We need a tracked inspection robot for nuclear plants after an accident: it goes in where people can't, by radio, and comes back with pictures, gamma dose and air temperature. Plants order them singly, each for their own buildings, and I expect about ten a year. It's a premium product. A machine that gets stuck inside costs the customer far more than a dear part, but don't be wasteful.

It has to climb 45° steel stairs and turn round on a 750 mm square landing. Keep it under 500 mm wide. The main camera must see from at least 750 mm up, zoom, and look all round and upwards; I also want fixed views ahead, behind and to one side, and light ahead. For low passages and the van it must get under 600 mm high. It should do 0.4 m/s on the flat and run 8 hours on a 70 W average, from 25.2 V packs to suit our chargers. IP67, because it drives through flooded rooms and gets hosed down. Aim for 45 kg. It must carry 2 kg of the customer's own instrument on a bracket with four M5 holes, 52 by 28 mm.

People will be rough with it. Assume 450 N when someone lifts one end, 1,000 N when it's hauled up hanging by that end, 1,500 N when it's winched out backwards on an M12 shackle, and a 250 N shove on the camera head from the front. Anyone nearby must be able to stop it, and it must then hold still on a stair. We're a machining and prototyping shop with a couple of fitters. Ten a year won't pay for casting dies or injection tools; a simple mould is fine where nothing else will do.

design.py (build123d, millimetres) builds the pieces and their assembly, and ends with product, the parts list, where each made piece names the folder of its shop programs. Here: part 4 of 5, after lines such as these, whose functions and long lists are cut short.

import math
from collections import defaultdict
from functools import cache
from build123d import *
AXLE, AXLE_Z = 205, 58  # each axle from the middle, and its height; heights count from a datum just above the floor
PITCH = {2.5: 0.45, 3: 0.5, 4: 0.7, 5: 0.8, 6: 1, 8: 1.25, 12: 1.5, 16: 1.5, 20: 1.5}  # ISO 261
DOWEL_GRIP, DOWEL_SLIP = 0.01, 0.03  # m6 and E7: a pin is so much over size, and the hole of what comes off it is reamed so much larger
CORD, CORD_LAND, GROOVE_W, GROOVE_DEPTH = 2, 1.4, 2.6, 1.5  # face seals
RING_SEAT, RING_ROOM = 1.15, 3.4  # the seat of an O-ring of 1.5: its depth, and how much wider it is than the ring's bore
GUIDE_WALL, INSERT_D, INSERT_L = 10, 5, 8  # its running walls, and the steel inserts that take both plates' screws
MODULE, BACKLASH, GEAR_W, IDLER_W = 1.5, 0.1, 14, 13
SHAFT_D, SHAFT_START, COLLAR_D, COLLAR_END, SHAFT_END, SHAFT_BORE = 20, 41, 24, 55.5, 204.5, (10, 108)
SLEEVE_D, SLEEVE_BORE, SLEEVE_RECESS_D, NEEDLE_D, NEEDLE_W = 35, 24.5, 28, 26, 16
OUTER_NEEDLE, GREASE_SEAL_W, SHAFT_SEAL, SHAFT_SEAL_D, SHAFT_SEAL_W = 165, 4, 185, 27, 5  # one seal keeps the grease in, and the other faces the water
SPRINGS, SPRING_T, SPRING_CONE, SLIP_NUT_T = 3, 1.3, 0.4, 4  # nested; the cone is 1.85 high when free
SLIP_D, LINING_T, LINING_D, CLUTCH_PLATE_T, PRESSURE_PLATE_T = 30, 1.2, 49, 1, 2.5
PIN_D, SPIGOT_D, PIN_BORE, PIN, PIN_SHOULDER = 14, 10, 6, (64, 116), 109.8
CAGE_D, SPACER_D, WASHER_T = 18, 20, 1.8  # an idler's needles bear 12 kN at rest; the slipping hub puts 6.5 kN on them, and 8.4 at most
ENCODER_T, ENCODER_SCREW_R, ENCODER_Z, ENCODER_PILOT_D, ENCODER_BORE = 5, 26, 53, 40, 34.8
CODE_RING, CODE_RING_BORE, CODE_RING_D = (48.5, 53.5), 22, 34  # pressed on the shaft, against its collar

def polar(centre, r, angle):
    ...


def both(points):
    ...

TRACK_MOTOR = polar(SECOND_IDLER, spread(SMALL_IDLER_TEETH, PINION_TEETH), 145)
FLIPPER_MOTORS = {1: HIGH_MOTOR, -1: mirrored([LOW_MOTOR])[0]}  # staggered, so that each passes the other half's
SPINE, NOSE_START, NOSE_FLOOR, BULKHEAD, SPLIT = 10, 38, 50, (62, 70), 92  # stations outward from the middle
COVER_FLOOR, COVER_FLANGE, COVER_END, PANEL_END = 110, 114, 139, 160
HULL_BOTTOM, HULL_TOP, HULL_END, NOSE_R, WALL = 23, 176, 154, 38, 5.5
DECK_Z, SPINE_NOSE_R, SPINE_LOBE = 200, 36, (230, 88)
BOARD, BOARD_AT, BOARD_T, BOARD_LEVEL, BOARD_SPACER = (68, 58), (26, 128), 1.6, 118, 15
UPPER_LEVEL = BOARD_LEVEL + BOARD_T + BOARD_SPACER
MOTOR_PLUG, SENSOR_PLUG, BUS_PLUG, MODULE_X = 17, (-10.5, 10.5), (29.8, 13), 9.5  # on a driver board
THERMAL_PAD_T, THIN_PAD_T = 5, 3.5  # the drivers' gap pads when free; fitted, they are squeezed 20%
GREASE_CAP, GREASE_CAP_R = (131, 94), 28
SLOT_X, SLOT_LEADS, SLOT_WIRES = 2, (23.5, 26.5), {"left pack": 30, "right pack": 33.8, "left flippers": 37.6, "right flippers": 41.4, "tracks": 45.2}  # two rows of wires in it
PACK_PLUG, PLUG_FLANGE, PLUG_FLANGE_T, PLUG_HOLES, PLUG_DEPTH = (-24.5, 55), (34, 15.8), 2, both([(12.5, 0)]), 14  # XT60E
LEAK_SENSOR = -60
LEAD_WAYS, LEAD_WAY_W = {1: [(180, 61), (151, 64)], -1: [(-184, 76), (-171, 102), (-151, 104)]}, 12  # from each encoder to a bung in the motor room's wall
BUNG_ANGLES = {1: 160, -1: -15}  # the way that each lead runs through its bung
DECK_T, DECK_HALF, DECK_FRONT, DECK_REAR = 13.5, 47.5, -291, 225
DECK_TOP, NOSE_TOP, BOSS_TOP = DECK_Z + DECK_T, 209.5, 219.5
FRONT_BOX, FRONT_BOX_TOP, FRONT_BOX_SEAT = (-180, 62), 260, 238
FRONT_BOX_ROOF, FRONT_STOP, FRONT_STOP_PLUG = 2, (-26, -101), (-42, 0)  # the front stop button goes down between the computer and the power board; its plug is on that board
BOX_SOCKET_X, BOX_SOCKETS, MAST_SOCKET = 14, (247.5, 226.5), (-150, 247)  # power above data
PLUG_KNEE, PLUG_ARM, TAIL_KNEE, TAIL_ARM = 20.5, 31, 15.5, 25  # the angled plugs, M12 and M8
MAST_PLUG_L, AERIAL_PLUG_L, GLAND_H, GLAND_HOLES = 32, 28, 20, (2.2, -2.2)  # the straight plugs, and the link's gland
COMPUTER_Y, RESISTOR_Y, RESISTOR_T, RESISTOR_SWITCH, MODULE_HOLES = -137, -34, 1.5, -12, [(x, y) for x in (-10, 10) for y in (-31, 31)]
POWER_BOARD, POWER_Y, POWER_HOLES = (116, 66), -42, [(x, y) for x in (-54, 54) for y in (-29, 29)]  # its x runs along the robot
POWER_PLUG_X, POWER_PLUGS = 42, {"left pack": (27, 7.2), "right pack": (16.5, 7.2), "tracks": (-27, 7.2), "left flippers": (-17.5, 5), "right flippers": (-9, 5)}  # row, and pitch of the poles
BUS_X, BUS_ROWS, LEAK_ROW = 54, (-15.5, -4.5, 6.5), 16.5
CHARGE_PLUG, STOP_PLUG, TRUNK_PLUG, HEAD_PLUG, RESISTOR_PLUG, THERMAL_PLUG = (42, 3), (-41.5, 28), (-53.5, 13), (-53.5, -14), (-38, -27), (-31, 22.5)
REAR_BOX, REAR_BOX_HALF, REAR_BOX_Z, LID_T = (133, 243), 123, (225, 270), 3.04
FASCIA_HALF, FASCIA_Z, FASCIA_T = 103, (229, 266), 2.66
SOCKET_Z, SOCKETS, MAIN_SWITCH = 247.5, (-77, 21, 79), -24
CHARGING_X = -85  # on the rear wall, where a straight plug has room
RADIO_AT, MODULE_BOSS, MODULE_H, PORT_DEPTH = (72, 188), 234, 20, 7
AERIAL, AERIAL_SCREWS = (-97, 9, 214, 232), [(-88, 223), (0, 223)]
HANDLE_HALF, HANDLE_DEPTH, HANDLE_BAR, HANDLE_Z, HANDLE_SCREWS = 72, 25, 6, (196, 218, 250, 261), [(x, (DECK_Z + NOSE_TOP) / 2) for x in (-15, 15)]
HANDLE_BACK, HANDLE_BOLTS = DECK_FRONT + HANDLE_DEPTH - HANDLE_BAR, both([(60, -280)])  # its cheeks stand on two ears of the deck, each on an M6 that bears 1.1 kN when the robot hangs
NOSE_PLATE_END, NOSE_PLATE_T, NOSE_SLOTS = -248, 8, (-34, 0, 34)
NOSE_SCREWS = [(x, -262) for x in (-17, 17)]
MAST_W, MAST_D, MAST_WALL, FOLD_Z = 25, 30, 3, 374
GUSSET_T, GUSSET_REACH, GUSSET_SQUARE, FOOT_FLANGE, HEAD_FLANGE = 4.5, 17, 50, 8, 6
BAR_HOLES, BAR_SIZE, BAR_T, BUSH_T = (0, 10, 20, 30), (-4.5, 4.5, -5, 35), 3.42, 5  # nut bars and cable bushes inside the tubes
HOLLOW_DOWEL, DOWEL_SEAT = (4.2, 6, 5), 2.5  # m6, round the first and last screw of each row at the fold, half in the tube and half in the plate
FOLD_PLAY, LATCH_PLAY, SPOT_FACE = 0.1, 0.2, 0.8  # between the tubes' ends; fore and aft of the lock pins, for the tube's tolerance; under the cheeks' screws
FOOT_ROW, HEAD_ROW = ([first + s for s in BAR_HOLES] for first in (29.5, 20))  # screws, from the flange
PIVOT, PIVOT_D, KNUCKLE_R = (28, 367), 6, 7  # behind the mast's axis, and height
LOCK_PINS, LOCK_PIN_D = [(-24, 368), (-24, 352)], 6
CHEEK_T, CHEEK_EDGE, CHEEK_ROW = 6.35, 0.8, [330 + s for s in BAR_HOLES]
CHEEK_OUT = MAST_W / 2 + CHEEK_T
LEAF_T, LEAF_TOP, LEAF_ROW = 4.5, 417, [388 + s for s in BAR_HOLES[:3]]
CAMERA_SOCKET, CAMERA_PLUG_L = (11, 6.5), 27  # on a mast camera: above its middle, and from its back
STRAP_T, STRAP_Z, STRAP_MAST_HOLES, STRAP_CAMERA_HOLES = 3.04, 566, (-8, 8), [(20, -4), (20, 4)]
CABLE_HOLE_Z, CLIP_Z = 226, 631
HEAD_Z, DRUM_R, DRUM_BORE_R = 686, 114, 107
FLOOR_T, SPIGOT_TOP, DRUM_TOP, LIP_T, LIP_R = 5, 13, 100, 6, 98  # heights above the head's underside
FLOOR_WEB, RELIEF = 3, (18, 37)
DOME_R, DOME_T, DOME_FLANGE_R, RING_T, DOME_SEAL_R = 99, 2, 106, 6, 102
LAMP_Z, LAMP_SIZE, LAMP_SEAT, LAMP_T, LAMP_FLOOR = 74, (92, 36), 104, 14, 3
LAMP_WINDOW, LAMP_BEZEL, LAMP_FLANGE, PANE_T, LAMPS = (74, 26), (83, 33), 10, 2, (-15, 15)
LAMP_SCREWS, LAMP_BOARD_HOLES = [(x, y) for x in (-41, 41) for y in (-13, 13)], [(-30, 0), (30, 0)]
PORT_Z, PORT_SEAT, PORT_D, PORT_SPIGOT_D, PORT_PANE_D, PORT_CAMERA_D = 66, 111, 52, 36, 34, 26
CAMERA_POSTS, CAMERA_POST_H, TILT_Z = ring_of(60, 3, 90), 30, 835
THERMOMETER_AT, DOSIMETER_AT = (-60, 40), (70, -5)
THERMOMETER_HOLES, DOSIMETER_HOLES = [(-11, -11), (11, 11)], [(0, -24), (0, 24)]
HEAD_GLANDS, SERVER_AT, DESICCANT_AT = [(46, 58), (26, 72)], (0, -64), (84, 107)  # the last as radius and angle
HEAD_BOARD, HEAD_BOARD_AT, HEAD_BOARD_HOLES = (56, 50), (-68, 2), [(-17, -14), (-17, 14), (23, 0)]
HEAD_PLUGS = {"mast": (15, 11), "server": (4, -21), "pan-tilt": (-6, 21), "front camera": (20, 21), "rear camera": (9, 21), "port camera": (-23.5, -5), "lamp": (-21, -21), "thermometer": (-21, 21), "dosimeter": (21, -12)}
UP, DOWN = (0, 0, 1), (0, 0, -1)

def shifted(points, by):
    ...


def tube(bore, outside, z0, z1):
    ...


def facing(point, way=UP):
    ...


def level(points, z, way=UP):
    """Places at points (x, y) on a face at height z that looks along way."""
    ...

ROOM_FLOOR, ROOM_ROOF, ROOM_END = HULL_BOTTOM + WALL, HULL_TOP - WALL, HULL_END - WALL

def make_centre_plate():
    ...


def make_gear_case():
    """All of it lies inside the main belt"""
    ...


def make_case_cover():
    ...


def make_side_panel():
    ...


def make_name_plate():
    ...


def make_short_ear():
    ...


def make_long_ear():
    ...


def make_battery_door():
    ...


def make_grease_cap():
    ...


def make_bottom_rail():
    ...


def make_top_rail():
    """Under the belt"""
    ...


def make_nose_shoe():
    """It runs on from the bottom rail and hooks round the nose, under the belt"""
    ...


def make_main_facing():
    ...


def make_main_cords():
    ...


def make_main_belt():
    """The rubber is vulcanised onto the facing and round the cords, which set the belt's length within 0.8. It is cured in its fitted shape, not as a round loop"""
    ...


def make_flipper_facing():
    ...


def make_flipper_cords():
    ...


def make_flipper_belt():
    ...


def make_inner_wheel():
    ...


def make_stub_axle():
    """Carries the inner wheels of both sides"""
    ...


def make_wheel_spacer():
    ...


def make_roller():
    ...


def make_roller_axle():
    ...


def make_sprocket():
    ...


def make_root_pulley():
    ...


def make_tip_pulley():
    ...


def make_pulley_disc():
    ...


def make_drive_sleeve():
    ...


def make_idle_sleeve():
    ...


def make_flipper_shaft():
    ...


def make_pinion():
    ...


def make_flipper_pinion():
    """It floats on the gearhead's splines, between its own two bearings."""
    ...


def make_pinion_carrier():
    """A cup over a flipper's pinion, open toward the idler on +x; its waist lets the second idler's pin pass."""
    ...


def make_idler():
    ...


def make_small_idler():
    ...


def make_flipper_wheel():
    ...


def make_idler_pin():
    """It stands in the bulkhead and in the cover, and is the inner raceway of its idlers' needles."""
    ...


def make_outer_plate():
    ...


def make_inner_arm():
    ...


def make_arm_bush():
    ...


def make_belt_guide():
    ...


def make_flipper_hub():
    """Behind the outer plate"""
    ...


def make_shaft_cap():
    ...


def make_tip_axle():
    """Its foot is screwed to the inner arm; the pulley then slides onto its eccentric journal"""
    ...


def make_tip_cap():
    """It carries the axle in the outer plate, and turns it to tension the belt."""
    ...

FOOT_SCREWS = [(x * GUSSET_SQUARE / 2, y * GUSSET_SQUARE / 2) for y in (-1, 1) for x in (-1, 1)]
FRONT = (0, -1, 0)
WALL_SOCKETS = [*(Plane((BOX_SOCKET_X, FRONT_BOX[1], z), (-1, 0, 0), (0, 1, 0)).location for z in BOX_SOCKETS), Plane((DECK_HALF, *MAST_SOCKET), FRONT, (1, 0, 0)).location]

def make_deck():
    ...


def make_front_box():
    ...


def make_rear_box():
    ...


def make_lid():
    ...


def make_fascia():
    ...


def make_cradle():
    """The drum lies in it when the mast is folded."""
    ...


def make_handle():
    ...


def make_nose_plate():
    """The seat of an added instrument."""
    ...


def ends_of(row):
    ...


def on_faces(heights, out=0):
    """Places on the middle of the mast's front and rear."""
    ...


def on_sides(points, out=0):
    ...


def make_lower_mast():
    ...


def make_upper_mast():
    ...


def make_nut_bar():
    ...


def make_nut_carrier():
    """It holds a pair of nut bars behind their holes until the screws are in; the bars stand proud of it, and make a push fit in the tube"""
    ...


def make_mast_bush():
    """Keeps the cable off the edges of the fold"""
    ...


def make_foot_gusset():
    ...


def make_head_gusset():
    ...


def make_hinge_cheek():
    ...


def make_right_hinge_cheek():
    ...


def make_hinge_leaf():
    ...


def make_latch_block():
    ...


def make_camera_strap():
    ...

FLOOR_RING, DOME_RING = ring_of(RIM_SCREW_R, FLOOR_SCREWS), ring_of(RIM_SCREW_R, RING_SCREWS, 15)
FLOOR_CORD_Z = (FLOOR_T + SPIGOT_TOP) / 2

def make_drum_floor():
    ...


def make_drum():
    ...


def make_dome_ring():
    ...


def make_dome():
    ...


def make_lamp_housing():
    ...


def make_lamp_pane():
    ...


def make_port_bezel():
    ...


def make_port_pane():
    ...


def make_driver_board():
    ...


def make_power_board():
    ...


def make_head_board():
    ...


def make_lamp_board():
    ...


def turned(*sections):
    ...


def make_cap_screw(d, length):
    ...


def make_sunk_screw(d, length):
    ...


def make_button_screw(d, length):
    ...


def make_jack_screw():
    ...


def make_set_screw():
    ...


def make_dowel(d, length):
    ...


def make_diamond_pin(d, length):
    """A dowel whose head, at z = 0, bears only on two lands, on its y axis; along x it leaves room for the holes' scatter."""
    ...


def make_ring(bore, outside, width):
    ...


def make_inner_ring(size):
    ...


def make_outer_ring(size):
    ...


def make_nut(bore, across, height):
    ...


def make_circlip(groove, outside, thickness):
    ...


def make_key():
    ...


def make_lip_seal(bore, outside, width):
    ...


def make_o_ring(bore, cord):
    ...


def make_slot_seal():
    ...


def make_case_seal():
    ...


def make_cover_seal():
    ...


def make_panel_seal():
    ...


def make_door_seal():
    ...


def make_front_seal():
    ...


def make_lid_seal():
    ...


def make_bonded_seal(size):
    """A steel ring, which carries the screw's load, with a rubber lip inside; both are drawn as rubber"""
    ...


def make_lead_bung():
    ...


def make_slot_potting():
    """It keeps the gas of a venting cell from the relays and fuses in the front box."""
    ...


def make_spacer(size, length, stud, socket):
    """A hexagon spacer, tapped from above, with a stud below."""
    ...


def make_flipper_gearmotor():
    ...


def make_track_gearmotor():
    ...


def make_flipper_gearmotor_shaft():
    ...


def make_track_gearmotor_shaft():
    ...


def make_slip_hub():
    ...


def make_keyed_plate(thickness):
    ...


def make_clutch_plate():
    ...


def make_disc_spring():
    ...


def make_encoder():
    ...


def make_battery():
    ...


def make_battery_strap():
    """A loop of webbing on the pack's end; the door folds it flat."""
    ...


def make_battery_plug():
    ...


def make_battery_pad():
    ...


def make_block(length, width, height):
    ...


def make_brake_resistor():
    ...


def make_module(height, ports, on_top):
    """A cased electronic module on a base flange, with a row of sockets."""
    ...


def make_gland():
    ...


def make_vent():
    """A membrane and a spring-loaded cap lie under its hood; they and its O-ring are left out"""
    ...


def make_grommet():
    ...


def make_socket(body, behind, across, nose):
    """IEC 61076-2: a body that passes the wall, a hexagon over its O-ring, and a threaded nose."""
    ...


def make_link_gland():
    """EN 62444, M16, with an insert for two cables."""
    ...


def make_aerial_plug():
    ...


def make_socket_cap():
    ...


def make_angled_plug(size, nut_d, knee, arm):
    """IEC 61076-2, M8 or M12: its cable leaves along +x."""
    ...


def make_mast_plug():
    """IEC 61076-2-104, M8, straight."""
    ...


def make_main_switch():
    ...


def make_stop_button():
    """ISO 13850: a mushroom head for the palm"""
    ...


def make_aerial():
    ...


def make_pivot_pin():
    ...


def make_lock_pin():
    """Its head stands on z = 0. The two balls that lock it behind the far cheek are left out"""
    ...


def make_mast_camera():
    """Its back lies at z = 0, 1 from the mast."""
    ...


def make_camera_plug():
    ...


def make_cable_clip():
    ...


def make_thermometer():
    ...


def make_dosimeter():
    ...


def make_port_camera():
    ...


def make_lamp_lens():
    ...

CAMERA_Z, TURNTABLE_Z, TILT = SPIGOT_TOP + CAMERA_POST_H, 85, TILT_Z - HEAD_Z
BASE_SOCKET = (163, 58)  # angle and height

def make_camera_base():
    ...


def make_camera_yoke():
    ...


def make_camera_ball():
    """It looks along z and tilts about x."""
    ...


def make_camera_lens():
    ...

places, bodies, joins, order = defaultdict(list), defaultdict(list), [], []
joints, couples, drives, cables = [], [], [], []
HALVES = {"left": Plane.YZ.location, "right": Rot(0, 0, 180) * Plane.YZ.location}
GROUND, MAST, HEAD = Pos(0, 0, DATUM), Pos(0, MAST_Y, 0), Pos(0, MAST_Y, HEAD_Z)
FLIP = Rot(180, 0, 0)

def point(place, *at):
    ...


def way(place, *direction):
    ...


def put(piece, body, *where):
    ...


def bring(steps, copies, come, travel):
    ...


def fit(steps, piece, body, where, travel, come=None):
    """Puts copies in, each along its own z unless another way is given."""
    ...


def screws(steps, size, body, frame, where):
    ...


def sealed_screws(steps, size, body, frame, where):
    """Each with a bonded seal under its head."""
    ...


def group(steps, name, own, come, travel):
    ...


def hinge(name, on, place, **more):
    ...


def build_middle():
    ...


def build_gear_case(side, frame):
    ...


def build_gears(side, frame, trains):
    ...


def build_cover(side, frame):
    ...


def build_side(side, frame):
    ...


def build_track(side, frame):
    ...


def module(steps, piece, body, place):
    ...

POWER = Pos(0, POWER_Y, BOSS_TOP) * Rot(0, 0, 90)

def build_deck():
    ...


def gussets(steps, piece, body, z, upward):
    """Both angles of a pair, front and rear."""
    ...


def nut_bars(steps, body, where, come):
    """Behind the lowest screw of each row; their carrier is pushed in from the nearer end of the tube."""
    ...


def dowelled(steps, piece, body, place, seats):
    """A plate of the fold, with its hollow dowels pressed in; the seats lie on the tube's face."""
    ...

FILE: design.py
def build_lower_mast():
    own = []
    mast = fit(own, "Lower mast", "hull", MAST, 10)
    nut_bars(own, "hull", on_faces([DECK_TOP + FOOT_ROW[0]], -MAST_WALL - BAR_T), DOWN)
    gussets(own, "Foot gusset", "hull", DECK_TOP, 1)
    screws(own, "Cap screw M4x12", "hull", MAST, on_faces([DECK_TOP + z for z in FOOT_ROW], GUSSET_T))
    nut_bars(own, "hull", on_sides([(0, CHEEK_ROW[0])], -MAST_WALL - BAR_T), UP)
    seats = on_sides([(0, z) for z in ends_of(CHEEK_ROW)])
    dowelled(own, "Right hinge cheek", "hull", Plane.YZ.offset(-MAST_W / 2).location, seats[:2])
    dowelled(own, "Hinge cheek", "hull", Plane.YZ.offset(MAST_W / 2).location, seats[2:])
    screws(own, "Cap screw M4x12", "hull", MAST, on_sides([(0, z) for z in CHEEK_ROW], CHEEK_T - SPOT_FACE))
    joins.append([fit(own, "Mast bush", "hull", MAST * Pos(0, 0, FOLD_Z - BUSH_T), 10), mast, "glue"])
    fit(own, "Grommet", "hull", MAST * on_sides([(0, CABLE_HOLE_Z)])[1], 10)
    group(order, "lower mast", own, list(UP), 60)
    screws(order, "Cap screw M6x20", "hull", MAST, level(FOOT_SCREWS, DECK_TOP + FOOT_FLANGE))
    fit(order, "Nose plate", "hull", Pos(0, 0, NOSE_TOP), 20)
    screws(order, "Sunk screw M4x16", "hull", Location(), level(NOSE_SCREWS, NOSE_TOP + NOSE_PLATE_T))
    handle = Plane.XZ.offset(-HANDLE_BACK).location
    fit(order, "Handle", "hull", handle, 40)
    screws(order, "Sunk screw M5x16", "hull", handle, level(HANDLE_SCREWS, HANDLE_DEPTH))
    screws(order, "Cap screw M6x20", "hull", Location(), level(HANDLE_BOLTS, DECK_Z, DOWN))


LAMP = HEAD * Plane.XZ.offset(LAMP_SEAT).location * Pos(0, LAMP_Z)
PORT = HEAD * Plane((-PORT_SEAT, 0, PORT_Z), DOWN, (-1, 0, 0)).location
SERVER, HUB_BOARD = HEAD * Pos(*SERVER_AT, SPIGOT_TOP) * Rot(0, 0, -90), HEAD * Pos(*HEAD_BOARD_AT, SPIGOT_TOP)


def build_drum(steps):
    own, lamp, port = [], [], []
    drum = fit(own, "Drum", "mast", HEAD, 10)
    housing = fit(lamp, "Lamp housing", "mast", LAMP, 10)
    board = fit(lamp, "Lamp board", "mast", LAMP * Pos(0, 0, LAMP_FLOOR), 15)
    screws(lamp, "Button screw M2.5x5", "mast", LAMP, level(LAMP_BOARD_HOLES, LAMP_FLOOR + BOARD_T))
    for x in LAMPS:
        joins.append([fit(lamp, "Lamp lens", "mast", LAMP * Pos(x, 0, LAMP_FLOOR + BOARD_T), 15), board, "glue"])
    joins.append([fit(lamp, "Lamp pane", "mast", LAMP * Pos(0, 0, LAMP_T - PANE_T), 10), housing, "glue"])
    group(own, "lamp", lamp, list(FRONT), 20)
    sealed_screws(own, "Button screw M3x16", "mast", LAMP, level(LAMP_SCREWS, LAMP_FLANGE))
    bezel = fit(port, "Port bezel", "mast", PORT, 10)
    joins.append([fit(port, "Port pane", "mast", PORT * Pos(0, 0, 5.5 - PANE_T), 10), bezel, "glue"])
    fit(port, "Port camera", "mast", PORT, 25, [1, 0, 0])
    fit(port, "Set screw", "mast", PORT * facing((PORT_CAMERA_D / 2 + 5 - 0.1, 0, -11), (1, 0, 0)), 8)
    group(own, "port", port, [-1, 0, 0], 40)
    joins.extend([[bezel, drum, "glue"], [housing, drum, "glue"]])  # both are bedded in silicone sealant, as their panes are
    group(steps, "drum", own, list(UP), 200)


def build_upper_mast():
    own = []
    mast = fit(own, "Upper mast", "mast", MAST, 10)
    for z, come in ((LEAF_ROW[0], DOWN), (HEAD_Z - HEAD_ROW[-1], UP)):
        nut_bars(own, "mast", on_faces([z], -MAST_WALL - BAR_T), come)
    seats = on_faces(ends_of(LEAF_ROW))
    dowelled(own, "Latch block", "mast", Plane.YZ.location, seats[:2])
    dowelled(own, "Hinge leaf", "mast", Plane.YZ.location, seats[2:])
    gussets(own, "Head gusset", "mast", HEAD_Z, -1)
    screws(own, "Cap screw M4x12", "mast", MAST, on_faces(LEAF_ROW, LEAF_T) + on_faces([HEAD_Z - z for z in HEAD_ROW], GUSSET_T))
    joins.append([fit(own, "Mast bush", "mast", MAST * Pos(0, 0, FOLD_Z), 10, list(DOWN)), mast, "glue"])
    for side in (-1, 1):
        fit(own, "Camera strap", "mast", MAST * Plane((side * MAST_W / 2, 0, STRAP_Z), (0, side, 0), (side, 0, 0)).location, 10)
    screws(own, "Button screw M3x6", "mast", MAST, on_sides([(y, STRAP_Z) for y in STRAP_MAST_HOLES], STRAP_T))
    for side in (-1, 1):
        fit(own, "Mast camera", "mast", MAST * Plane((0, side * (MAST_D / 2 + 1), STRAP_Z), (-side, 0, 0), (0, side, 0)).location, 20)
        fit(own, "Camera plug", "mast", MAST * Pos(0, side * (MAST_D / 2 + 1 + CAMERA_SOCKET[1]), STRAP_Z + CAMERA_SOCKET[0]), 8)
    screws(own, "Button screw M3x8", "mast", MAST, on_sides([(y, STRAP_Z + z) for y, z in both(STRAP_CAMERA_HOLES)], STRAP_T))
    fit(own, "Cable clip", "mast", MAST * Plane((-MAST_W / 2, 0, CLIP_Z), UP, (-1, 0, 0)).location, 10)
    screws(own, "Button screw M3x8", "mast", MAST, on_sides([(0, CLIP_Z)], 5)[:1])
    floor, socket = [], HEAD * FLIP
    fit(floor, "Drum floor", "mast", HEAD, 10)
    fit(floor, "Mast socket", "mast", socket, 12)
    fit(floor, "Mast plug", "mast", socket * Pos(0, 0, 4), 10)
    group(own, "drum floor", floor, list(UP), 30)
    screws(own, "Cap screw M5x12", "mast", HEAD, level(FOOT_SCREWS, -HEAD_FLANGE, DOWN))
    fit(own, "Gland", "mast", [HEAD * Pos(*at) * FLIP for at in HEAD_GLANDS], 12)
    fit(own, "Camera post", "mast", [HEAD * place for place in level(CAMERA_POSTS, SPIGOT_TOP)], 20)
    for piece, at, holes in (("Thermometer", THERMOMETER_AT, THERMOMETER_HOLES), ("Dosimeter", DOSIMETER_AT, DOSIMETER_HOLES)):
        fit(own, "Bore seal", "mast", HEAD * Pos(*at, RING_SEAT / 2), 10, list(DOWN))
        fit(own, piece, "mast", HEAD * Pos(*at), 20, list(DOWN))
        sealed_screws(own, "Cap screw M3x10", "mast", HEAD * Pos(*at), level(holes, FLOOR_WEB))
    joins.append([fit(own, "Desiccant", "mast", HEAD * Rot(0, 0, DESICCANT_AT[1] - 90) * Pos(0, DESICCANT_AT[0], FLOOR_WEB), 20), "Drum floor-1", "glue"])
    module(own, "Video server", "mast", SERVER)
    fit(own, "Head board", "mast", HUB_BOARD, 20)
    screws(own, "Button screw M3x6", "mast", HUB_BOARD, level(HEAD_BOARD_HOLES, BOARD_T))
    ball = HEAD * Pos(0, 0, TILT) * Rot(90, 0, 0)
    base, yoke, eye, lens = [*put("Camera base", "mast", HEAD), *put("Camera yoke", "pan", HEAD), *put("Camera ball", "tilt", ball), *put("Camera lens", "tilt", ball)]
    bring(own, [base, yoke, eye, lens], list(UP), 40)
    screws(own, "Cap screw M4x10", "mast", HEAD, level(CAMERA_POSTS, CAMERA_Z + 4))
    fit(own, "Floor seal", "mast", HEAD * Pos(0, 0, FLOOR_CORD_Z), 200)
    build_drum(own)
    screws(own, "Cap screw M3x12", "mast", HEAD, level(FLOOR_RING, 0, DOWN))
    top = HEAD * Pos(0, 0, DRUM_TOP)
    fit(own, "Dome seal", "mast", top * Pos(0, 0, -GROOVE_DEPTH / 2), 100)
    fit(own, "Dome", "mast", top, 100)
    fit(own, "Dome ring", "mast", top, 120)
    screws(own, "Box screw M3x10", "mast", top, level(DOME_RING, RING_T))
    group(order, "upper mast", own, list(UP), 60)
    pivot = MAST * facing((-CHEEK_OUT, *PIVOT), (1, 0, 0))
    fit(order, "Pivot pin", "hull", pivot, 50, [-1, 0, 0])
    fit(order, "E-clip", "hull", pivot * Pos(0, 0, 2 * CHEEK_OUT + 0.15), 10, way(pivot, -1, 0, 0))
    for name, at, hang in zip(("upper pin", "lower pin"), LOCK_PINS, (-35, 0)):
        pin = MAST * Pos(CHEEK_OUT, *at) * Rot(hang, 0, 0) * Plane((0, 0, 0), DOWN, (1, 0, 0)).location
        fit(order, "Lock pin", name, pin, 60)
        joints.append({"name": name, "type": "slide", "on": "hull", "moves": name, "at": point(pin, 0, 0, 0), "axis": [1, 0, 0], "range": [0, 55], "comes_out": True})
    hinge("mast", "hull", MAST * Pos(0, *PIVOT), axis=[-1, 0, 0], range=[0, 90], after={"upper pin": 55, "lower pin": 55}, holds_by=["Lock pin-1", "Latch block-1"])
    hinge("pan", "mast", HEAD * Pos(0, 0, TURNTABLE_Z - 10), axis=list(UP), range=[-180, 180])
    hinge("tilt", "pan", ball, axis=[-1, 0, 0], range=[-20, 90])
    drives.append({"joint": "pan", "by": [base, yoke], "rated": 0.3, "peak": 0.5, "speed": 60})
    drives.append({"joint": "tilt", "by": [yoke, eye], "rated": 0.2, "peak": 0.4, "speed": 60})


belted, sleeves = defaultdict(list), {}


def build():
    build_middle()
    trains = {side: build_gear_case(side, frame) for side, frame in HALVES.items()}
    for side, frame in HALVES.items():
        build_gears(side, frame, trains[side])
        build_cover(side, frame)
    for side, frame in HALVES.items():
        build_side(side, frame)
    for side, frame in HALVES.items():
        build_track(side, frame)
    build_deck()
    build_lower_mast()
    build_upper_mast()


# Rails, all from the power board in the front box. Packs: 25.2 V (21 to 29.4), 2 x 14 Ah, 30 A each. Each feeds the board through
#   a 30 A fuse and an ideal diode, so that neither charges the other and an empty bay's plug is dead.
#   Drive rail: 29 A, and 50 A for 4 s, through the 70 A relays K1 and K2 in series. A small relay K3 precharges it through a PTC of 10 ohm.
#     The computer closes K1, K3 and then K2, reads the rail behind each, and drops all three if one is welded or the rail is not up in 1 s.
#     Tracks: 16 A, and 30 A for 4 s, where the driver limits it, behind a 25 A fuse, to the upper right driver.
#     Flippers: 6.5 A a side, and 10 A for 4 s, each side behind a 10 A fuse, to its lower driver.
#     From 31 V a chopper puts what the motors give back, 174 W at most, through a 10 A fuse into the brake resistor on the deck. The drivers bear 60 V.
#     The resistor's thermal switch lies in K1's coil circuit, so a chopper that stays on takes the rail off the packs.
#   Logic rail: 12 V, 3 A, from the board's converter, behind a 5 A fuse and the main switch. Each driver makes its own 5 V.
#   Charging: 29.4 V, 5.6 A, from the charging socket through a 7.5 A fuse and a diode to each pack.
# The two stop buttons are in series, joined on the power board, to which the front one has its own lead.
# Each has two contacts. One holds K1 and the drivers' safe-torque-off inputs; the other holds K2 and K3 and, through a 3 A fuse,
#   feeds all six brakes, which so close whatever the motors give back. Either contact alone parts the rail from the packs.
#   Each brake, 0.3 A, is released by a logic-level MOSFET on its driver.
# Each gearmotor has one lead for its phases, brake and encoder: the left flippers' go to the left driver, the right flippers' to
#   the lower right one and both tracks' to the upper right one. Each absolute encoder has a lead to the driver of its flipper.
# Each driver has two supply wires of 3.3 mm2, and a bus lead for CAN, safe torque off and its brakes' supply.
# The trunk takes 12 V, CAN, the leak sensor's signal and both rails' voltages to the computer, and brings its three relay outputs back.
# The link to the rear box has a power lead (charging, main switch, ground) and a data lead (Ethernet and 12 V for the radio, both stop contacts);
#   both leave it through one gland, and end in angled plugs on the front box. The brakes' stop contact has three of the data lead's cores and pins.
# The mast cable has a plug at each end, and takes 12 V, Ethernet and CAN to the head board. That board drives the lamp at 330 mA, reads the
#   thermometer and the dosimeter, feeds the four cameras, and passes their video to the server beside it, which steers pan and tilt by RS-485.
PLUG_X, LOWER_PLUGS, UPPER_PLUGS, PLUG_ROW = -6, BOARD_LEVEL + 5.5, UPPER_LEVEL + 5.5, [BOARD_AT[1] + k * MOTOR_PLUG for k in (-1, 0, 1)]
PASSAGE_Y, PASSAGE_Z = 82, -35  # between the batteries and the track motors
PLUG_TOP, WIRE_TOP, POLES = BOARD_T + 4, FRONT_BOX_TOP - 6, ((-1, "black rubber"), (1, "red rubber"))


def cable(d, finish, *runs):
    """Runs (body, place, points) make one line, whose corners are rounded."""
    line = [(body, Vector(point(place, *at))) for body, place, points in runs for at in points]
    legs = [b - a for (_, a), (_, b) in zip(line, line[1:])]
    halves = [0, *(math.tan(math.radians(a.get_angle(b)) / 2) for a, b in zip(legs, legs[1:])), 0]
    through = [(*line[0], legs[0])]
    for k, (body, at) in enumerate(line[1:-1], 1):
        come, go = legs[k - 1].normalized(), legs[k].normalized()
        if halves[k] < 0.01:
            through.append((body, at, go))
            continue
        r = min(3.1 * d, *(legs[j].length / (halves[j] + halves[j + 1]) for j in (k - 1, k)))
        middle = at + (go - come).normalized() * r * (math.hypot(1, halves[k]) - 1)
        through += [(body, at - come * r * halves[k], come), *[(body, middle, come + go)] * (halves[k] > 0.4), (body, at + go * r * halves[k], go)]
    through.append((*line[-1], legs[-1]))
    apart = [one for one, following in zip(through, through[1:]) if (following[1] - one[1]).length > 0.5] + through[-1:]
    cables.append({"d": d, "finish": finish, "through": [[body, [round(v, 2) for v in at], [round(v, 3) for v in along.normalized()]] for body, at, along in apart]})


def from_bay(y, upper, lane):
    """From a plug, inward through the cover's window and into a lane between the track motors."""
    z, x = (UPPER_PLUGS, -42.5) if upper else (LOWER_PLUGS, -37)
    return [(PLUG_X, y, z), (x, y, z), (x, y, 107 if upper else 102), (lane, y, 74 if upper else 66)]


def from_power_board(plug, top, x=None, y=None):
    """Up from a plug and, if a place in the deck's slot is given, over to it and down into the hull."""
    start = (POWER * Pos(*plug, PLUG_TOP)).position
    return "hull", Location(), [tuple(start), (start.X, start.Y, top), *([(x, y, top), (x, y, 160)] if y else [])]


def wire_hull():
    left, right = HALVES.values()
    near, supply, far = PLUG_ROW
    for frame in HALVES.values():
        high, low = polar(FLIPPER_MOTORS[1], 21.5, 225), polar(FLIPPER_MOTORS[-1], 21.5, 45)
        cable(5, "black rubber", ("hull", frame, [*from_bay(near, False, -12), (-12, near, PASSAGE_Z + 8), (22, PASSAGE_Y, PASSAGE_Z), (high[0] - high[1] + PASSAGE_Y, PASSAGE_Y, PASSAGE_Z), (*high, PASSAGE_Z)]))
        cable(5, "black rubber", ("hull", frame, [*from_bay(far, False, -12), (-12, far, PASSAGE_Z - 8), (-12, PASSAGE_Y, PASSAGE_Z - 8), (low[0] - low[1] + PASSAGE_Y, PASSAGE_Y, PASSAGE_Z - 8), (*low, PASSAGE_Z - 8)]))
        for end, x, between in ((1, -24, [(0, PASSAGE_Y), (120, 82.5), (137, 75)]), (-1, -28, [(-45, PASSAGE_Y), (-95, PASSAGE_Y), (-120, 88.5)])):  # between the two halves' flipper motors
            plug, (mouth, *bends, bung) = (BOARD_AT[0] + SENSOR_PLUG[0], BOARD_AT[1] - end * SENSOR_PLUG[1]), LEAD_WAYS[end]
            onward = [*between, *(polar(bung, s, BUNG_ANGLES[end]) for s in (9, -9)), *bends, mouth, polar((end * AXLE, AXLE_Z), 23, math.degrees(math.atan2(mouth[1] - AXLE_Z, mouth[0] - end * AXLE)))]
            cable(3, "grey rubber", ("hull", frame, [(*plug, BOARD_LEVEL + 3.5), (*plug, BOARD_LEVEL + 13), (x, plug[1], BOARD_LEVEL + 13), (x, plug[1], 80), (x, 98, ENCODER_Z), *((*at, ENCODER_Z) for at in onward)]))
    x, y = TRACK_MOTOR
    cable(6, "black rubber", ("hull", right, [*from_bay(near, True, -22), (-22, near, 40), (0, y + 8, -10), (0, y, -45), (x - 25, y, -45)]))
    cable(6, "black rubber", ("hull", right, [*from_bay(far, True, -22), (-4, far - 6, 48), (-4, far - 6, 14), (-4, y, -8), (25 - x, y, -8)]))
    for pole, finish in POLES:
        for name, frame in (("left pack", left), ("right pack", right)):
            (row, pitch), slot, x = POWER_PLUGS[name], SLOT_WIRES[name], PACK_PLUG[0] + 3.6 * pole
            cable(3, finish, from_power_board((POWER_PLUG_X - pole * pitch / 2, row), WIRE_TOP, SLOT_X * pole, slot), ("hull", left, [(slot - 6, 130, SLOT_X * pole), (slot - 6, 100, SLOT_X * pole)]), ("hull", frame, [(x, 76, 0), (x, PACK_PLUG[1], 0), (x, PACK_PLUG[1], SPINE)]))
        for name, frame, upper in (("left flippers", left, False), ("right flippers", right, False), ("tracks", right, True)):
            row, pitch = POWER_PLUGS[name]
            cable(3, finish, from_power_board((POWER_PLUG_X - pole * pitch / 2, row), WIRE_TOP, SLOT_X * pole, SLOT_WIRES[name]), ("hull", frame, [(-20 + 2 * upper, 154 + 2 * pole, 32), *from_bay(supply + 3.6 * pole, upper, -20 + 2 * upper)[::-1]]))
    *buses, leak = [(side * SLOT_X, y) for side in (1, -1) for y in SLOT_LEADS[::side]]
    for row, slot, frame, z in zip(BUS_ROWS, buses, (left, right, right), (BOARD_LEVEL, BOARD_LEVEL, UPPER_LEVEL)):
        (x, y), over = shifted([BUS_PLUG], BOARD_AT)[0], z + 13.7
        cable(2, "grey rubber", from_power_board((BUS_X, row), 238, *slot), ("hull", frame, [(-16, 150, 30), (-16, supply, 60), (-16, supply, over), (x, supply, over), (x, y, over), (x, y, z + PLUG_TOP)]))
    cable(2, "grey rubber", from_power_board((BUS_X, LEAK_ROW), 238, *leak), ("hull", left, [(10, 130, -4), (-10, 84, -6), (LEAK_SENSOR, 80, -4), (LEAK_SENSOR, ROOM_FLOOR + 6, 0)]))


def wire_deck():
    here, (link, _, aerial), fascia = Location(), SOCKETS, REAR_BOX[0] - FASCIA_T
    plug, back, port = fascia - 4 - AERIAL_PLUG_L, fascia + 12, RADIO_AT[1] - 27 + PORT_DEPTH
    power, data, mast = (("hull", socket, [(0, 0, -22), (0, 0, -8)]) for socket in WALL_SOCKETS)
    computer = lambda x, top: ("hull", here, [(x, COMPUTER_Y, top), (x, COMPUTER_Y, DECK_TOP + MODULE_H - PORT_DEPTH)])
    cable(3, "grey rubber", from_power_board(TRUNK_PLUG, 245), computer(-6, 245))
    cable(3, "grey rubber", from_power_board(HEAD_PLUG, MAST_SOCKET[1]), mast)
    cable(3, "grey rubber", ("hull", here, computer(-18, MAST_SOCKET[1])[2][::-1]), mast)
    cable(3, "grey rubber", ("hull", here, [*computer(6, WIRE_TOP)[2][::-1], (24, -20, WIRE_TOP), (22, 22, 244)]), data)
    cable(3, "grey rubber", from_power_board(STOP_PLUG, WIRE_TOP), ("hull", here, [(20, -20, WIRE_TOP), (18, 22, 244)]), data)
    x, y = FRONT_STOP[0], FRONT_STOP[1] - 2  # the lead dips between the computer and the power board
    cable(3, "grey rubber", from_power_board(FRONT_STOP_PLUG, 242), ("hull", here, [(0, y, 242), (0, y, 223), (x, y, 223), (x, y, FRONT_BOX_TOP - WALL - 22)]))
    cable(4, "red rubber", from_power_board(CHARGE_PLUG, BOX_SOCKETS[0]), ("hull", here, [(BOX_SOCKET_X, 22, BOX_SOCKETS[0])]), power)
    side = POWER_BOARD[1] / 2 + 7.4
    cable(2, "red rubber", from_power_board(RESISTOR_PLUG, 238), ("hull", here, [(side, -80, 238), (side, -80, DECK_TOP + 2), (20, RESISTOR_Y - 28, DECK_TOP + RESISTOR_T)]))
    cable(2, "grey rubber", from_power_board(THERMAL_PLUG, 238), ("hull", here, [(-side, -73, 238), (-side, -73, DECK_TOP + 2.7), (-7.5, RESISTOR_Y + RESISTOR_SWITCH, DECK_TOP + 2.7)]))
    upper, lower = (SOCKET_Z + z for z in GLAND_HOLES)
    for socket, z in zip(WALL_SOCKETS, (upper, lower)):
        cable(4, "#c9c9c0 rubber", ("hull", socket, [(PLUG_ARM + s, 0, 4 + PLUG_KNEE) for s in (0, 12)]), ("hull", here, [(link, fascia - GLAND_H - 14, z), (link, back, z)]))
    cable(5, "black rubber", ("hull", here, [(aerial, plug, SOCKET_Z), (aerial, 84, SOCKET_Z), (76, 58, 290), (78, 30, 322), (90, 66, 320), (100, 125, 285), (96, AERIAL_SCREWS[0][1], 275), (AERIAL[1], AERIAL_SCREWS[0][1], 275)]))
    cable(3, "black rubber", ("hull", here, [(aerial - 1, back, SOCKET_Z), (aerial - 1, port, SOCKET_Z)]))
    cable(3, "grey rubber", ("hull", here, [(link, back, lower), (link, 180, lower), (5, 180, 258), (35, 149, 258), (RADIO_AT[0] - 6, 149, SOCKET_Z), (RADIO_AT[0] - 6, port, SOCKET_Z)]))
    for z, ends in ((upper, [(link, 168, SOCKET_Z), (MAIN_SWITCH, 168, SOCKET_Z), (MAIN_SWITCH, REAR_BOX[0] + 22, SOCKET_Z)]), (lower, [(link, 195, lower), (0, 195, SOCKET_Z), (0, REAR_BOX[1] - WALL - 22, SOCKET_Z)]),
                    (upper, [(link, 160, upper), (CHARGING_X, 205, SOCKET_Z), (CHARGING_X, REAR_BOX[1] - 12, SOCKET_Z)])):
        cable(3, "red rubber", ("hull", here, [(link, back, z), *ends]))


def wire_mast():
    coil = [(*polar((0, 0), 6.9 * math.sin(math.radians(15 * min(6, k, 36 - k))) ** 2, 45 * k), FOLD_Z + 44 + 6.2 * k) for k in range(37)]  # it holds 50 mm of slack; the fold takes 42
    cable(5, "black rubber",
          ("hull", WALL_SOCKETS[2], [(TAIL_ARM + s, 0, 4 + TAIL_KNEE) for s in (0, 10)]),
          ("hull", MAST, [(DECK_HALF + 4 + TAIL_KNEE, 0, CABLE_HOLE_Z), (-3.5, 0, CABLE_HOLE_Z), (-3.5, 0, CABLE_HOLE_Z + 25), (0, 0, CABLE_HOLE_Z + 60), (0, 0, FOLD_Z - 10)]),
          ("mast", MAST, [(0, 0, FOLD_Z + 10), *coil, (0, 0, HEAD_Z - 4 - MAST_PLUG_L)]))

    def from_head_board(plug, top, *onward, finish="grey rubber"):
        at = shifted([HEAD_PLUGS[plug]], HEAD_BOARD_AT)[0]
        cable(3, finish, ("mast", HEAD, [(*at, SPIGOT_TOP + PLUG_TOP), (*at, top), *onward]))

    port = SPIGOT_TOP + SOCKET_Z - MODULE_BOSS
    from_head_board("mast", 29, (0, 0, 29), (0, 0, 8))
    from_head_board("server", 29, (-64, SERVER_AT[1], port), (PORT_DEPTH - 27, SERVER_AT[1], port))
    from_head_board("pan-tilt", BASE_SOCKET[1], (*polar((0, 0), 52 - PORT_DEPTH, BASE_SOCKET[0]), BASE_SOCKET[1]))
    from_head_board("port camera", 34, (-72, 0, 46), (-72, 0, PORT_Z), (28 - PORT_SEAT, 0, PORT_Z))
    from_head_board("lamp", 45, (-50, -70, LAMP_Z), (0, -80, LAMP_Z), (0, -LAMP_SEAT - LAMP_FLOOR, LAMP_Z))
    for plug, at in (("thermometer", THERMOMETER_AT), ("dosimeter", DOSIMETER_AT)):
        from_head_board(plug, 36, (*at, 36), (*at, 0))
    socket, out = STRAP_Z + CAMERA_SOCKET[0] + CAMERA_PLUG_L - HEAD_Z, MAST_D / 2 + 1 + CAMERA_SOCKET[1]
    for plug, side, gland, past, around in (("front camera", -1, HEAD_GLANDS[0], [], [(22, 20, socket + 24), (20, -22, socket + 21)]), ("rear camera", 1, HEAD_GLANDS[1], [(-12, 72, 32)], [])):
        from_head_board(plug, 32, *past, (*gland, 32), (*gland, -40), *around, (0, side * out, socket + 9), (0, side * out, socket), finish="black rubber")


def copies(piece, shape):
    return [place * shape for place in places[piece]]


def made(name, material, finish, folder=None, **more):
    return {name: {"folder": folder or name.lower().replace(" ", "_"), "material": material, "finish": finish, **more}}


def bought(name, what, finish=None, grams=None, **more):
    return {name: {"bought": what, **({"finish": finish} if finish else {}), **({"grams": grams} if grams else {}), **more}}

def thread(male, d, start, end, pitch=None):
    return {"male": male, "d": d, "pitch": pitch or PITCH[d], "from": list(start), "to": list(end)}


def tapped_in(d, points, z0, z1):
    return [thread(False, d, (x, y, z0), (x, y, z1)) for x, y in points]


ALUMINIUM, SHEET, PROFILE, ACETAL = "aluminium 6061-T6", "aluminium 5052-H32", "aluminium 6063-T6", "acetal (POM)"
EPDM, NBR = "rubber EPDM", "rubber NBR"  # the first for water and weather; the second wherever the gears' grease reaches
STAINLESS, HARD_STAINLESS, GEAR_STEEL = "stainless steel 303", "stainless steel 420", "case-hardening steel 16MnCr5"
PALE, BLACK, STEEL = "anodised aluminium", "black anodised", "stainless steel"
FLIPPER_MOTOR = "brushless motor 24 V 70 W with planetary gearhead 353:1 for 30 N m and 45 at peak, splined shaft and two dowel holes, spring-applied brake 0.15 N m and encoder"
TRACK_DRIVE = "brushless motor 24 V 180 W with planetary gearhead 21:1 for 15 N m and 1 kN on its splined shaft, spring-applied brake 0.8 N m and encoder"
PAN_TILT = "pan-tilt zoom camera 12 V 8 W, panning a full 360 degrees, with two stepper motors, belts and home sensors, video out and RS-485"
PACK = "lithium-ion battery pack 7S4P 25.2 V 14 Ah with a pull strap; its protection circuit reads its thermistor and cuts charge and discharge"
FACING_CLOTH, BELT_CORD = "nylon 66 stretch fabric for toothed belts, skim-coated with rubber to 1.25 thick", "aramid tension cord 1.0, 1.2 kN, dipped for rubber and wound at 1.4 pitch"


def socket_threads(body, behind, nose, pitch=1):
    return [thread(True, body, (0, 0, 0), (0, 0, -behind), pitch), thread(True, nose, (0, 0, 12), (0, 0, 4), 1)]


def plug_thread(nose):
    return [thread(False, nose, (0, 0, 0), (0, 0, 8), 1)]


def screw_piece(name):
    """Hub and box screws are black."""
    kind, _, size = name.split()
    standard = {"Cap": "ISO4762", "Button": "ISO7380", "Hex": "ISO4017"}.get(kind, "ISO4762" if size == "M4x30" else "ISO10642")
    return bought(name, f"{standard} {size}", "blackened steel" if kind in ("Hub", "Box") else STEEL, material="stainless steel 304")


if __name__ == "__main__":
    build()
    wire_hull()
    wire_deck()
    wire_mast()
    assembly = Compound(children=[
        *copies("Centre plate", make_centre_plate()),  # Centre plate
        *copies("Gear case", make_gear_case()),  # Gear case
        *copies("Case cover", make_case_cover()),  # Case cover
        *copies("Side panel", make_side_panel()),  # Side panel
        *copies("Name plate", make_name_plate()),  # Name plate
        *copies("Short ear", make_short_ear()),  # Short ear
        *copies("Long ear", make_long_ear()),  # Long ear
        *copies("Battery door", make_battery_door()),  # Battery door
        *copies("Grease cap", make_grease_cap()),  # Grease cap
        *copies("Bottom rail", make_bottom_rail()),  # Bottom rail
        *copies("Top rail", make_top_rail()),  # Top rail
        *copies("Nose shoe", make_nose_shoe()),  # Nose shoe
        *copies("Main belt", make_main_belt()),  # Main belt
        *copies("Flipper belt", make_flipper_belt()),  # Flipper belt
        *copies("Inner wheel", make_inner_wheel()),  # Inner wheel
        *copies("Stub axle", make_stub_axle()),  # Stub axle
        *copies("Wheel spacer", make_wheel_spacer()),  # Wheel spacer
        *copies("Roller", make_roller()),  # Roller
        *copies("Roller axle", make_roller_axle()),  # Roller axle
        *copies("Sprocket", make_sprocket()),  # Sprocket
        *copies("Root pulley", make_root_pulley()),  # Root pulley
        *copies("Tip pulley", make_tip_pulley()),  # Tip pulley
        *copies("Pulley disc", make_pulley_disc()),  # Pulley disc
        *copies("Sprocket disc", make_pulley_disc()),  # Sprocket disc
        *copies("Drive sleeve", make_drive_sleeve()),  # Drive sleeve
        *copies("Idle sleeve", make_idle_sleeve()),  # Idle sleeve
        *copies("Flipper shaft", make_flipper_shaft()),  # Flipper shaft
        *copies("Pinion", make_pinion()),  # Pinion
        *copies("Flipper pinion", make_flipper_pinion()),  # Flipper pinion
        *copies("Pinion carrier", make_pinion_carrier()),  # Pinion carrier
        *copies("Idler", make_idler()),  # Idler
        *copies("Small idler", make_small_idler()),  # Small idler
        *copies("Flipper wheel", make_flipper_wheel()),  # Flipper wheel
        *copies("Idler pin", make_idler_pin()),  # Idler pin
        *copies("Outer plate", make_outer_plate()),  # Outer plate
        *copies("Inner arm", make_inner_arm()),  # Inner arm
        *copies("Arm bush", make_arm_bush()),  # Arm bush
        *copies("Belt guide", make_belt_guide()),  # Belt guide
        *copies("Flipper hub", make_flipper_hub()),  # Flipper hub
        *copies("Shaft cap", make_shaft_cap()),  # Shaft cap
        *copies("Tip axle", make_tip_axle()),  # Tip axle
        *copies("Tip cap", make_tip_cap()),  # Tip cap
        *copies("Battery pad", make_battery_pad()),  # Battery pad
        *copies("Deck", make_deck()),  # Deck
        *copies("Front box", make_front_box()),  # Front box
        *copies("Rear box", make_rear_box()),  # Rear box
        *copies("Lid", make_lid()),  # Lid
        *copies("Fascia", make_fascia()),  # Fascia
        *copies("Cradle", make_cradle()),  # Cradle
        *copies("Handle", make_handle()),  # Handle
        *copies("Nose plate", make_nose_plate()),  # Nose plate
        *copies("Lower mast", make_lower_mast()),  # Lower mast
        *copies("Upper mast", make_upper_mast()),  # Upper mast
        *copies("Foot gusset", make_foot_gusset()),  # Foot gusset
        *copies("Head gusset", make_head_gusset()),  # Head gusset
        *copies("Hinge cheek", make_hinge_cheek()),  # Hinge cheek
        *copies("Right hinge cheek", make_right_hinge_cheek()),  # Right hinge cheek
        *copies("Hinge leaf", make_hinge_leaf()),  # Hinge leaf
        *copies("Latch block", make_latch_block()),  # Latch block
        *copies("Camera strap", make_camera_strap()),  # Camera strap
        *copies("Nut bar", make_nut_bar()),  # Nut bar
        *copies("Nut carrier", make_nut_carrier()),  # Nut carrier
        *copies("Mast bush", make_mast_bush()),  # Mast bush
        *copies("Drum floor", make_drum_floor()),  # Drum floor
        *copies("Drum", make_drum()),  # Drum
        *copies("Dome ring", make_dome_ring()),  # Dome ring
        *copies("Dome", make_dome()),  # Dome
        *copies("Lamp housing", make_lamp_housing()),  # Lamp housing
        *copies("Lamp pane", make_lamp_pane()),  # Lamp pane
        *copies("Port bezel", make_port_bezel()),  # Port bezel
        *copies("Port pane", make_port_pane()),  # Port pane
        *copies("Driver board", make_driver_board()),  # Driver board
        *copies("Power board", make_power_board()),  # Power board
        *copies("Head board", make_head_board()),  # Head board
        *copies("Lamp board", make_lamp_board()),  # Lamp board
        *copies("Main facing", make_main_facing()),  # Main facing
        *copies("Main cords", make_main_cords()),  # Main cords
        *copies("Flipper facing", make_flipper_facing()),  # Flipper facing
        *copies("Flipper cords", make_flipper_cords()),  # Flipper cords
        *copies("Dowel 5x36", make_dowel(5, 36)),  # Dowel 5x36
        *copies("Dowel 4x12", make_dowel(4, 12)),  # Dowel 4x12
        *copies("Diamond pin 4x12", make_diamond_pin(4, 12)),  # Diamond pin 4x12
        *copies("Diamond pin 4x20", make_diamond_pin(4, 20)),  # Diamond pin 4x20
        *copies("Hollow dowel", make_ring(HOLLOW_DOWEL[0], HOLLOW_DOWEL[1] + DOWEL_GRIP, HOLLOW_DOWEL[2])),  # Hollow dowel
        *copies("Set screw", make_set_screw()),  # Set screw
        *copies("E-clip", make_circlip(5, 11, 0.7)),  # E-clip
        *copies("Gland", make_gland()),  # Gland
        *copies("Bearing 6000 inner", make_inner_ring("6000")),  # Bearing 6000 inner
        *copies("Bearing 6000 outer", make_outer_ring("6000")),  # Bearing 6000 outer
        *copies("Bearing 6804 inner", make_inner_ring("6804")),  # Bearing 6804 inner
        *copies("Bearing 6804 outer", make_outer_ring("6804")),  # Bearing 6804 outer
        *copies("Bearing 6903 inner", make_inner_ring("6903")),  # Bearing 6903 inner
        *copies("Bearing 6903 outer", make_outer_ring("6903")),  # Bearing 6903 outer
        *copies("Bearing 6907 inner", make_inner_ring("6907")),  # Bearing 6907 inner
        *copies("Bearing 6907 outer", make_outer_ring("6907")),  # Bearing 6907 outer
        *copies("Needle bearing", make_ring(SHAFT_D + 0.02, NEEDLE_D + 0.03, NEEDLE_W)),  # Needle bearing
        *copies("Needle cage", make_ring(PIN_D + 0.02, CAGE_D, IDLER_W)),  # Needle cage
        *copies("Thrust washer", make_ring(SHAFT_D + 0.3, 40, 1.8)),  # Thrust washer
        *copies("Idler washer", make_ring(PIN_D + 0.2, SPACER_D, WASHER_T)),  # Idler washer
        *copies("Short idler spacer", make_ring(PIN_D + 0.2, SPACER_D, 10)),  # Short idler spacer
        *copies("Long idler spacer", make_ring(PIN_D + 0.2, SPACER_D, 23)),  # Long idler spacer
        *copies("Insert M3", turned(tube(3, INSERT_D, -INSERT_L, 0))),  # Insert M3
        *copies("Grease seal", make_lip_seal(SHAFT_D - 0.2, NEEDLE_D + 0.1, GREASE_SEAL_W)),  # Grease seal
        *copies("Shaft seal", make_lip_seal(SHAFT_D - 0.2, SHAFT_SEAL_D + 0.1, SHAFT_SEAL_W)),  # Shaft seal
        *copies("Sleeve seal", make_lip_seal(SLEEVE_D - 0.2, 47.1, 7)),  # Sleeve seal
        *copies("Circlip 12", make_circlip(11.5, 16, 1)),  # Circlip 12
        *copies("Circlip 20", make_circlip(19, 23.6, 1.2)),  # Circlip 20
        *copies("Key 6x6x32", make_key()),  # Key 6x6x32
        *copies("Flipper gearmotor", make_flipper_gearmotor()),  # Flipper gearmotor
        *copies("Flipper gearmotor shaft", make_flipper_gearmotor_shaft()),  # Flipper gearmotor shaft
        *copies("Track gearmotor", make_track_gearmotor()),  # Track gearmotor
        *copies("Track gearmotor shaft", make_track_gearmotor_shaft()),  # Track gearmotor shaft
        *copies("Slip hub", make_slip_hub()),  # Slip hub
        *copies("Friction lining", make_keyed_plate(LINING_T)),  # Friction lining
        *copies("Clutch plate", make_clutch_plate()),  # Clutch plate
        *copies("Pressure plate", make_keyed_plate(PRESSURE_PLATE_T)),  # Pressure plate
        *copies("Disc spring", make_disc_spring()),  # Disc spring
        *copies("Slip hub nut", make_nut(SLIP_D, 38, SLIP_NUT_T)),  # Slip hub nut
        *copies("Absolute encoder", make_encoder()),  # Absolute encoder
        *copies("Encoder ring", make_ring(CODE_RING_BORE, CODE_RING_D, CODE_RING[1] - CODE_RING[0])),  # Encoder ring
        *copies("Case seal", make_case_seal()),  # Case seal
        *copies("Cover seal", make_cover_seal()),  # Cover seal
        *copies("Panel seal", make_panel_seal()),  # Panel seal
        *copies("Door seal", make_door_seal()),  # Door seal
        *copies("Front seal", make_front_seal()),  # Front seal
        *copies("Lid seal", make_lid_seal()),  # Lid seal
        *copies("Bonded seal M3", make_bonded_seal(3)),  # Bonded seal M3
        *copies("Bonded seal M4", make_bonded_seal(4)),  # Bonded seal M4
        *copies("Bonded seal M5", make_bonded_seal(5)),  # Bonded seal M5
        *copies("Window seal", make_o_ring(24, 1.5)),  # Window seal
        *copies("Cap seal", make_o_ring(21, 2)),  # Cap seal
        *copies("Bore seal", make_o_ring(14, 1.5)),  # Bore seal
        *copies("Deck seal", make_o_ring(10, 1.5)),  # Deck seal
        *copies("Slot seal", make_slot_seal()),  # Slot seal
        *copies("Floor seal", make_o_ring(210.4, 2)),  # Floor seal
        *copies("Dome seal", make_o_ring(202, 2)),  # Dome seal
        *copies("Short spacer", make_spacer(3, BOARD_LEVEL - COVER_FLANGE, 4, 3.6)),  # Short spacer
        *copies("Long spacer", make_spacer(3, BOARD_SPACER, 4.5, 6)),  # Long spacer
        *copies("Camera post", make_spacer(4, CAMERA_POST_H, 6, 10)),  # Camera post
        *copies("Box post", make_ring(5.3, 14, REAR_BOX_Z[0] - BOSS_TOP)),  # Box post
        *copies("Thermal pad", make_block(34, 44, THERMAL_PAD_T)),  # Thermal pad
        *copies("Thin pad", make_block(30, 20, THIN_PAD_T)),  # Thin pad
        *copies("Lead bung", make_lead_bung()),  # Lead bung
        *copies("Battery vent", make_vent()),  # Battery vent
        *copies("Slot potting", make_slot_potting()),  # Slot potting
        *copies("Leak sensor", make_block(18, 16, 6)),  # Leak sensor
        *copies("Desiccant", make_block(50, 24, 8)),  # Desiccant
        *copies("Battery", make_battery()),  # Battery
        *copies("Battery strap", make_battery_strap()),  # Battery strap
        *copies("Battery plug", make_battery_plug()),  # Battery plug
        *copies("Computer", make_module(MODULE_H, 4, True)),  # Computer
        *copies("Brake resistor", make_brake_resistor()),  # Brake resistor
        *copies("Radio", make_module(MODULE_H, 2, False)),  # Radio
        *copies("Video server", make_module(MODULE_H, 1, False)),  # Video server
        *copies("Aerial", make_aerial()),  # Aerial
        *copies("Link gland", make_link_gland()),  # Link gland
        *copies("Gland nut", make_nut(16, 19, 3)),  # Gland nut
        *copies("Test port", make_socket(12, 12, 17, 12)),  # Test port
        *copies("Charging socket", make_socket(12, 12, 17, 12)),  # Charging socket
        *copies("Aerial socket", make_socket(12, 12, 17, 12)),  # Aerial socket
        *copies("Power socket", make_socket(12, 8, 17, 12)),  # Power socket
        *copies("Data socket", make_socket(12, 8, 17, 12)),  # Data socket
        *copies("Mast socket", make_socket(12, 8, 15, 8)),  # Mast socket
        *copies("Aerial plug", make_aerial_plug()),  # Aerial plug
        *copies("Power plug", make_angled_plug(12, 15, PLUG_KNEE, PLUG_ARM)),  # Power plug
        *copies("Data plug", make_angled_plug(12, 15, PLUG_KNEE, PLUG_ARM)),  # Data plug
        *copies("Mast plug", make_mast_plug()),  # Mast plug
        *copies("Mast tail plug", make_angled_plug(8, 10, TAIL_KNEE, TAIL_ARM)),  # Mast tail plug
        *copies("Socket cap", make_socket_cap()),  # Socket cap
        *copies("Stop button", make_stop_button()),  # Stop button
        *copies("Main switch", make_main_switch()),  # Main switch
        *copies("Panel nut M12", make_nut(12, 15, 3)),  # Panel nut M12
        *copies("Panel nut M16", make_nut(16, 18.5, 3)),  # Panel nut M16
        *copies("Grommet", make_grommet()),  # Grommet
        *copies("Pivot pin", make_pivot_pin()),  # Pivot pin
        *copies("Lock pin", make_lock_pin()),  # Lock pin
        *copies("Mast camera", make_mast_camera()),  # Mast camera
        *copies("Camera plug", make_camera_plug()),  # Camera plug
        *copies("Cable clip", make_cable_clip()),  # Cable clip
        *copies("Thermometer", make_thermometer()),  # Thermometer
        *copies("Dosimeter", make_dosimeter()),  # Dosimeter
        *copies("Port camera", make_port_camera()),  # Port camera
        *copies("Lamp lens", make_lamp_lens()),  # Lamp lens
        *copies("Camera base", make_camera_base()),  # Camera base
        *copies("Camera yoke", make_camera_yoke()),  # Camera yoke
        *copies("Camera ball", make_camera_ball()),  # Camera ball
        *copies("Camera lens", make_camera_lens()),  # Camera lens
        *copies("Box screw M3x10", make_sunk_screw(3, 10)),  # Box screw M3x10
        *copies("Box screw M3x8", make_sunk_screw(3, 8)),  # Box screw M3x8
        *copies("Box screw M4x30", make_cap_screw(4, 30)),  # Box screw M4x30
        *copies("Button screw M2.5x5", make_button_screw(2.5, 5)),  # Button screw M2.5x5
        *copies("Button screw M3x16", make_button_screw(3, 16)),  # Button screw M3x16
        *copies("Button screw M3x4", make_button_screw(3, 4)),  # Button screw M3x4
        *copies("Button screw M3x6", make_button_screw(3, 6)),  # Button screw M3x6
        *copies("Button screw M3x8", make_button_screw(3, 8)),  # Button screw M3x8
        *copies("Button screw M4x14", make_button_screw(4, 14)),  # Button screw M4x14
        *copies("Button screw M4x8", make_button_screw(4, 8)),  # Button screw M4x8
        *copies("Cap screw M3x10", make_cap_screw(3, 10)),  # Cap screw M3x10
        *copies("Cap screw M3x12", make_cap_screw(3, 12)),  # Cap screw M3x12
        *copies("Cap screw M3x25", make_cap_screw(3, 25)),  # Cap screw M3x25
        *copies("Cap screw M3x8", make_cap_screw(3, 8)),  # Cap screw M3x8
        *copies("Cap screw M4x10", make_cap_screw(4, 10)),  # Cap screw M4x10
        *copies("Cap screw M4x12", make_cap_screw(4, 12)),  # Cap screw M4x12
        *copies("Cap screw M4x25", make_cap_screw(4, 25)),  # Cap screw M4x25
        *copies("Cap screw M4x35", make_cap_screw(4, 35)),  # Cap screw M4x35
        *copies("Cap screw M5x12", make_cap_screw(5, 12)),  # Cap screw M5x12
        *copies("Cap screw M5x20", make_cap_screw(5, 20)),  # Cap screw M5x20
        *copies("Cap screw M5x50", make_cap_screw(5, 50)),  # Cap screw M5x50
        *copies("Cap screw M6x20", make_cap_screw(6, 20)),  # Cap screw M6x20
        *copies("Hex screw M3x20", make_jack_screw()),  # Hex screw M3x20
        *copies("Hub screw M5x12", make_sunk_screw(5, 12)),  # Hub screw M5x12
        *copies("Sunk screw M3x12", make_sunk_screw(3, 12)),  # Sunk screw M3x12
        *copies("Sunk screw M3x8", make_sunk_screw(3, 8)),  # Sunk screw M3x8
        *copies("Sunk screw M4x10", make_sunk_screw(4, 10)),  # Sunk screw M4x10
        *copies("Sunk screw M4x14", make_sunk_screw(4, 14)),  # Sunk screw M4x14
        *copies("Sunk screw M4x16", make_sunk_screw(4, 16)),  # Sunk screw M4x16
        *copies("Sunk screw M5x12", make_sunk_screw(5, 12)),  # Sunk screw M5x12
        *copies("Sunk screw M5x16", make_sunk_screw(5, 16)),  # Sunk screw M5x16
        *copies("Sunk screw M6x16", make_sunk_screw(6, 16)),  # Sunk screw M6x16
        *copies("Sunk screw M8x30", make_sunk_screw(8, 30)),  # Sunk screw M8x30
    ])

    product = {
        "name": "Tracked survey robot for nuclear plants",
        "yearly": 10,
        "pieces": {
            **made("Centre plate", ALUMINIUM, PALE),
            **made("Gear case", ALUMINIUM, BLACK),
            **made("Case cover", ALUMINIUM, BLACK, threads=[thread(False, 20, (*GREASE_CAP, COVER_END - GROOVE_DEPTH), (*GREASE_CAP, COVER_FLOOR))]),
            **made("Side panel", ALUMINIUM, PALE),
            **made("Name plate", SHEET, "#565a72 paint"),
            **made("Short ear", ALUMINIUM, PALE),
            **made("Long ear", ALUMINIUM, PALE),
            **made("Battery door", ALUMINIUM, PALE),
            **made("Grease cap", ALUMINIUM, "#5d6360 anodised", threads=[thread(True, 20, (0, 0, -14), (0, 0, -3))]),
            **made("Bottom rail", "HDPE", "light grey plastic"),
            **made("Top rail", "HDPE", "light grey plastic"),
            **made("Nose shoe", "HDPE", "black plastic"),
            **made("Main belt", "rubber NR", "black rubber"),
            **made("Flipper belt", "rubber NR", "black rubber"),
            **made("Inner wheel", ALUMINIUM, PALE),
            **made("Stub axle", STAINLESS, STEEL),
            **made("Wheel spacer", STAINLESS, STEEL),
            **made("Roller", ACETAL, "black plastic"),
            **made("Roller axle", "aluminium 7075-T6", PALE),
            **made("Sprocket", ALUMINIUM, BLACK),
            **made("Root pulley", ALUMINIUM, PALE),
            **made("Tip pulley", ALUMINIUM, PALE),
            **made("Pulley disc", SHEET, PALE),
            **made("Sprocket disc", SHEET, BLACK, "pulley_disc"),
            **made("Drive sleeve", HARD_STAINLESS, STEEL),
            **made("Idle sleeve", HARD_STAINLESS, STEEL),
            **made("Flipper shaft", GEAR_STEEL, "nickel"),
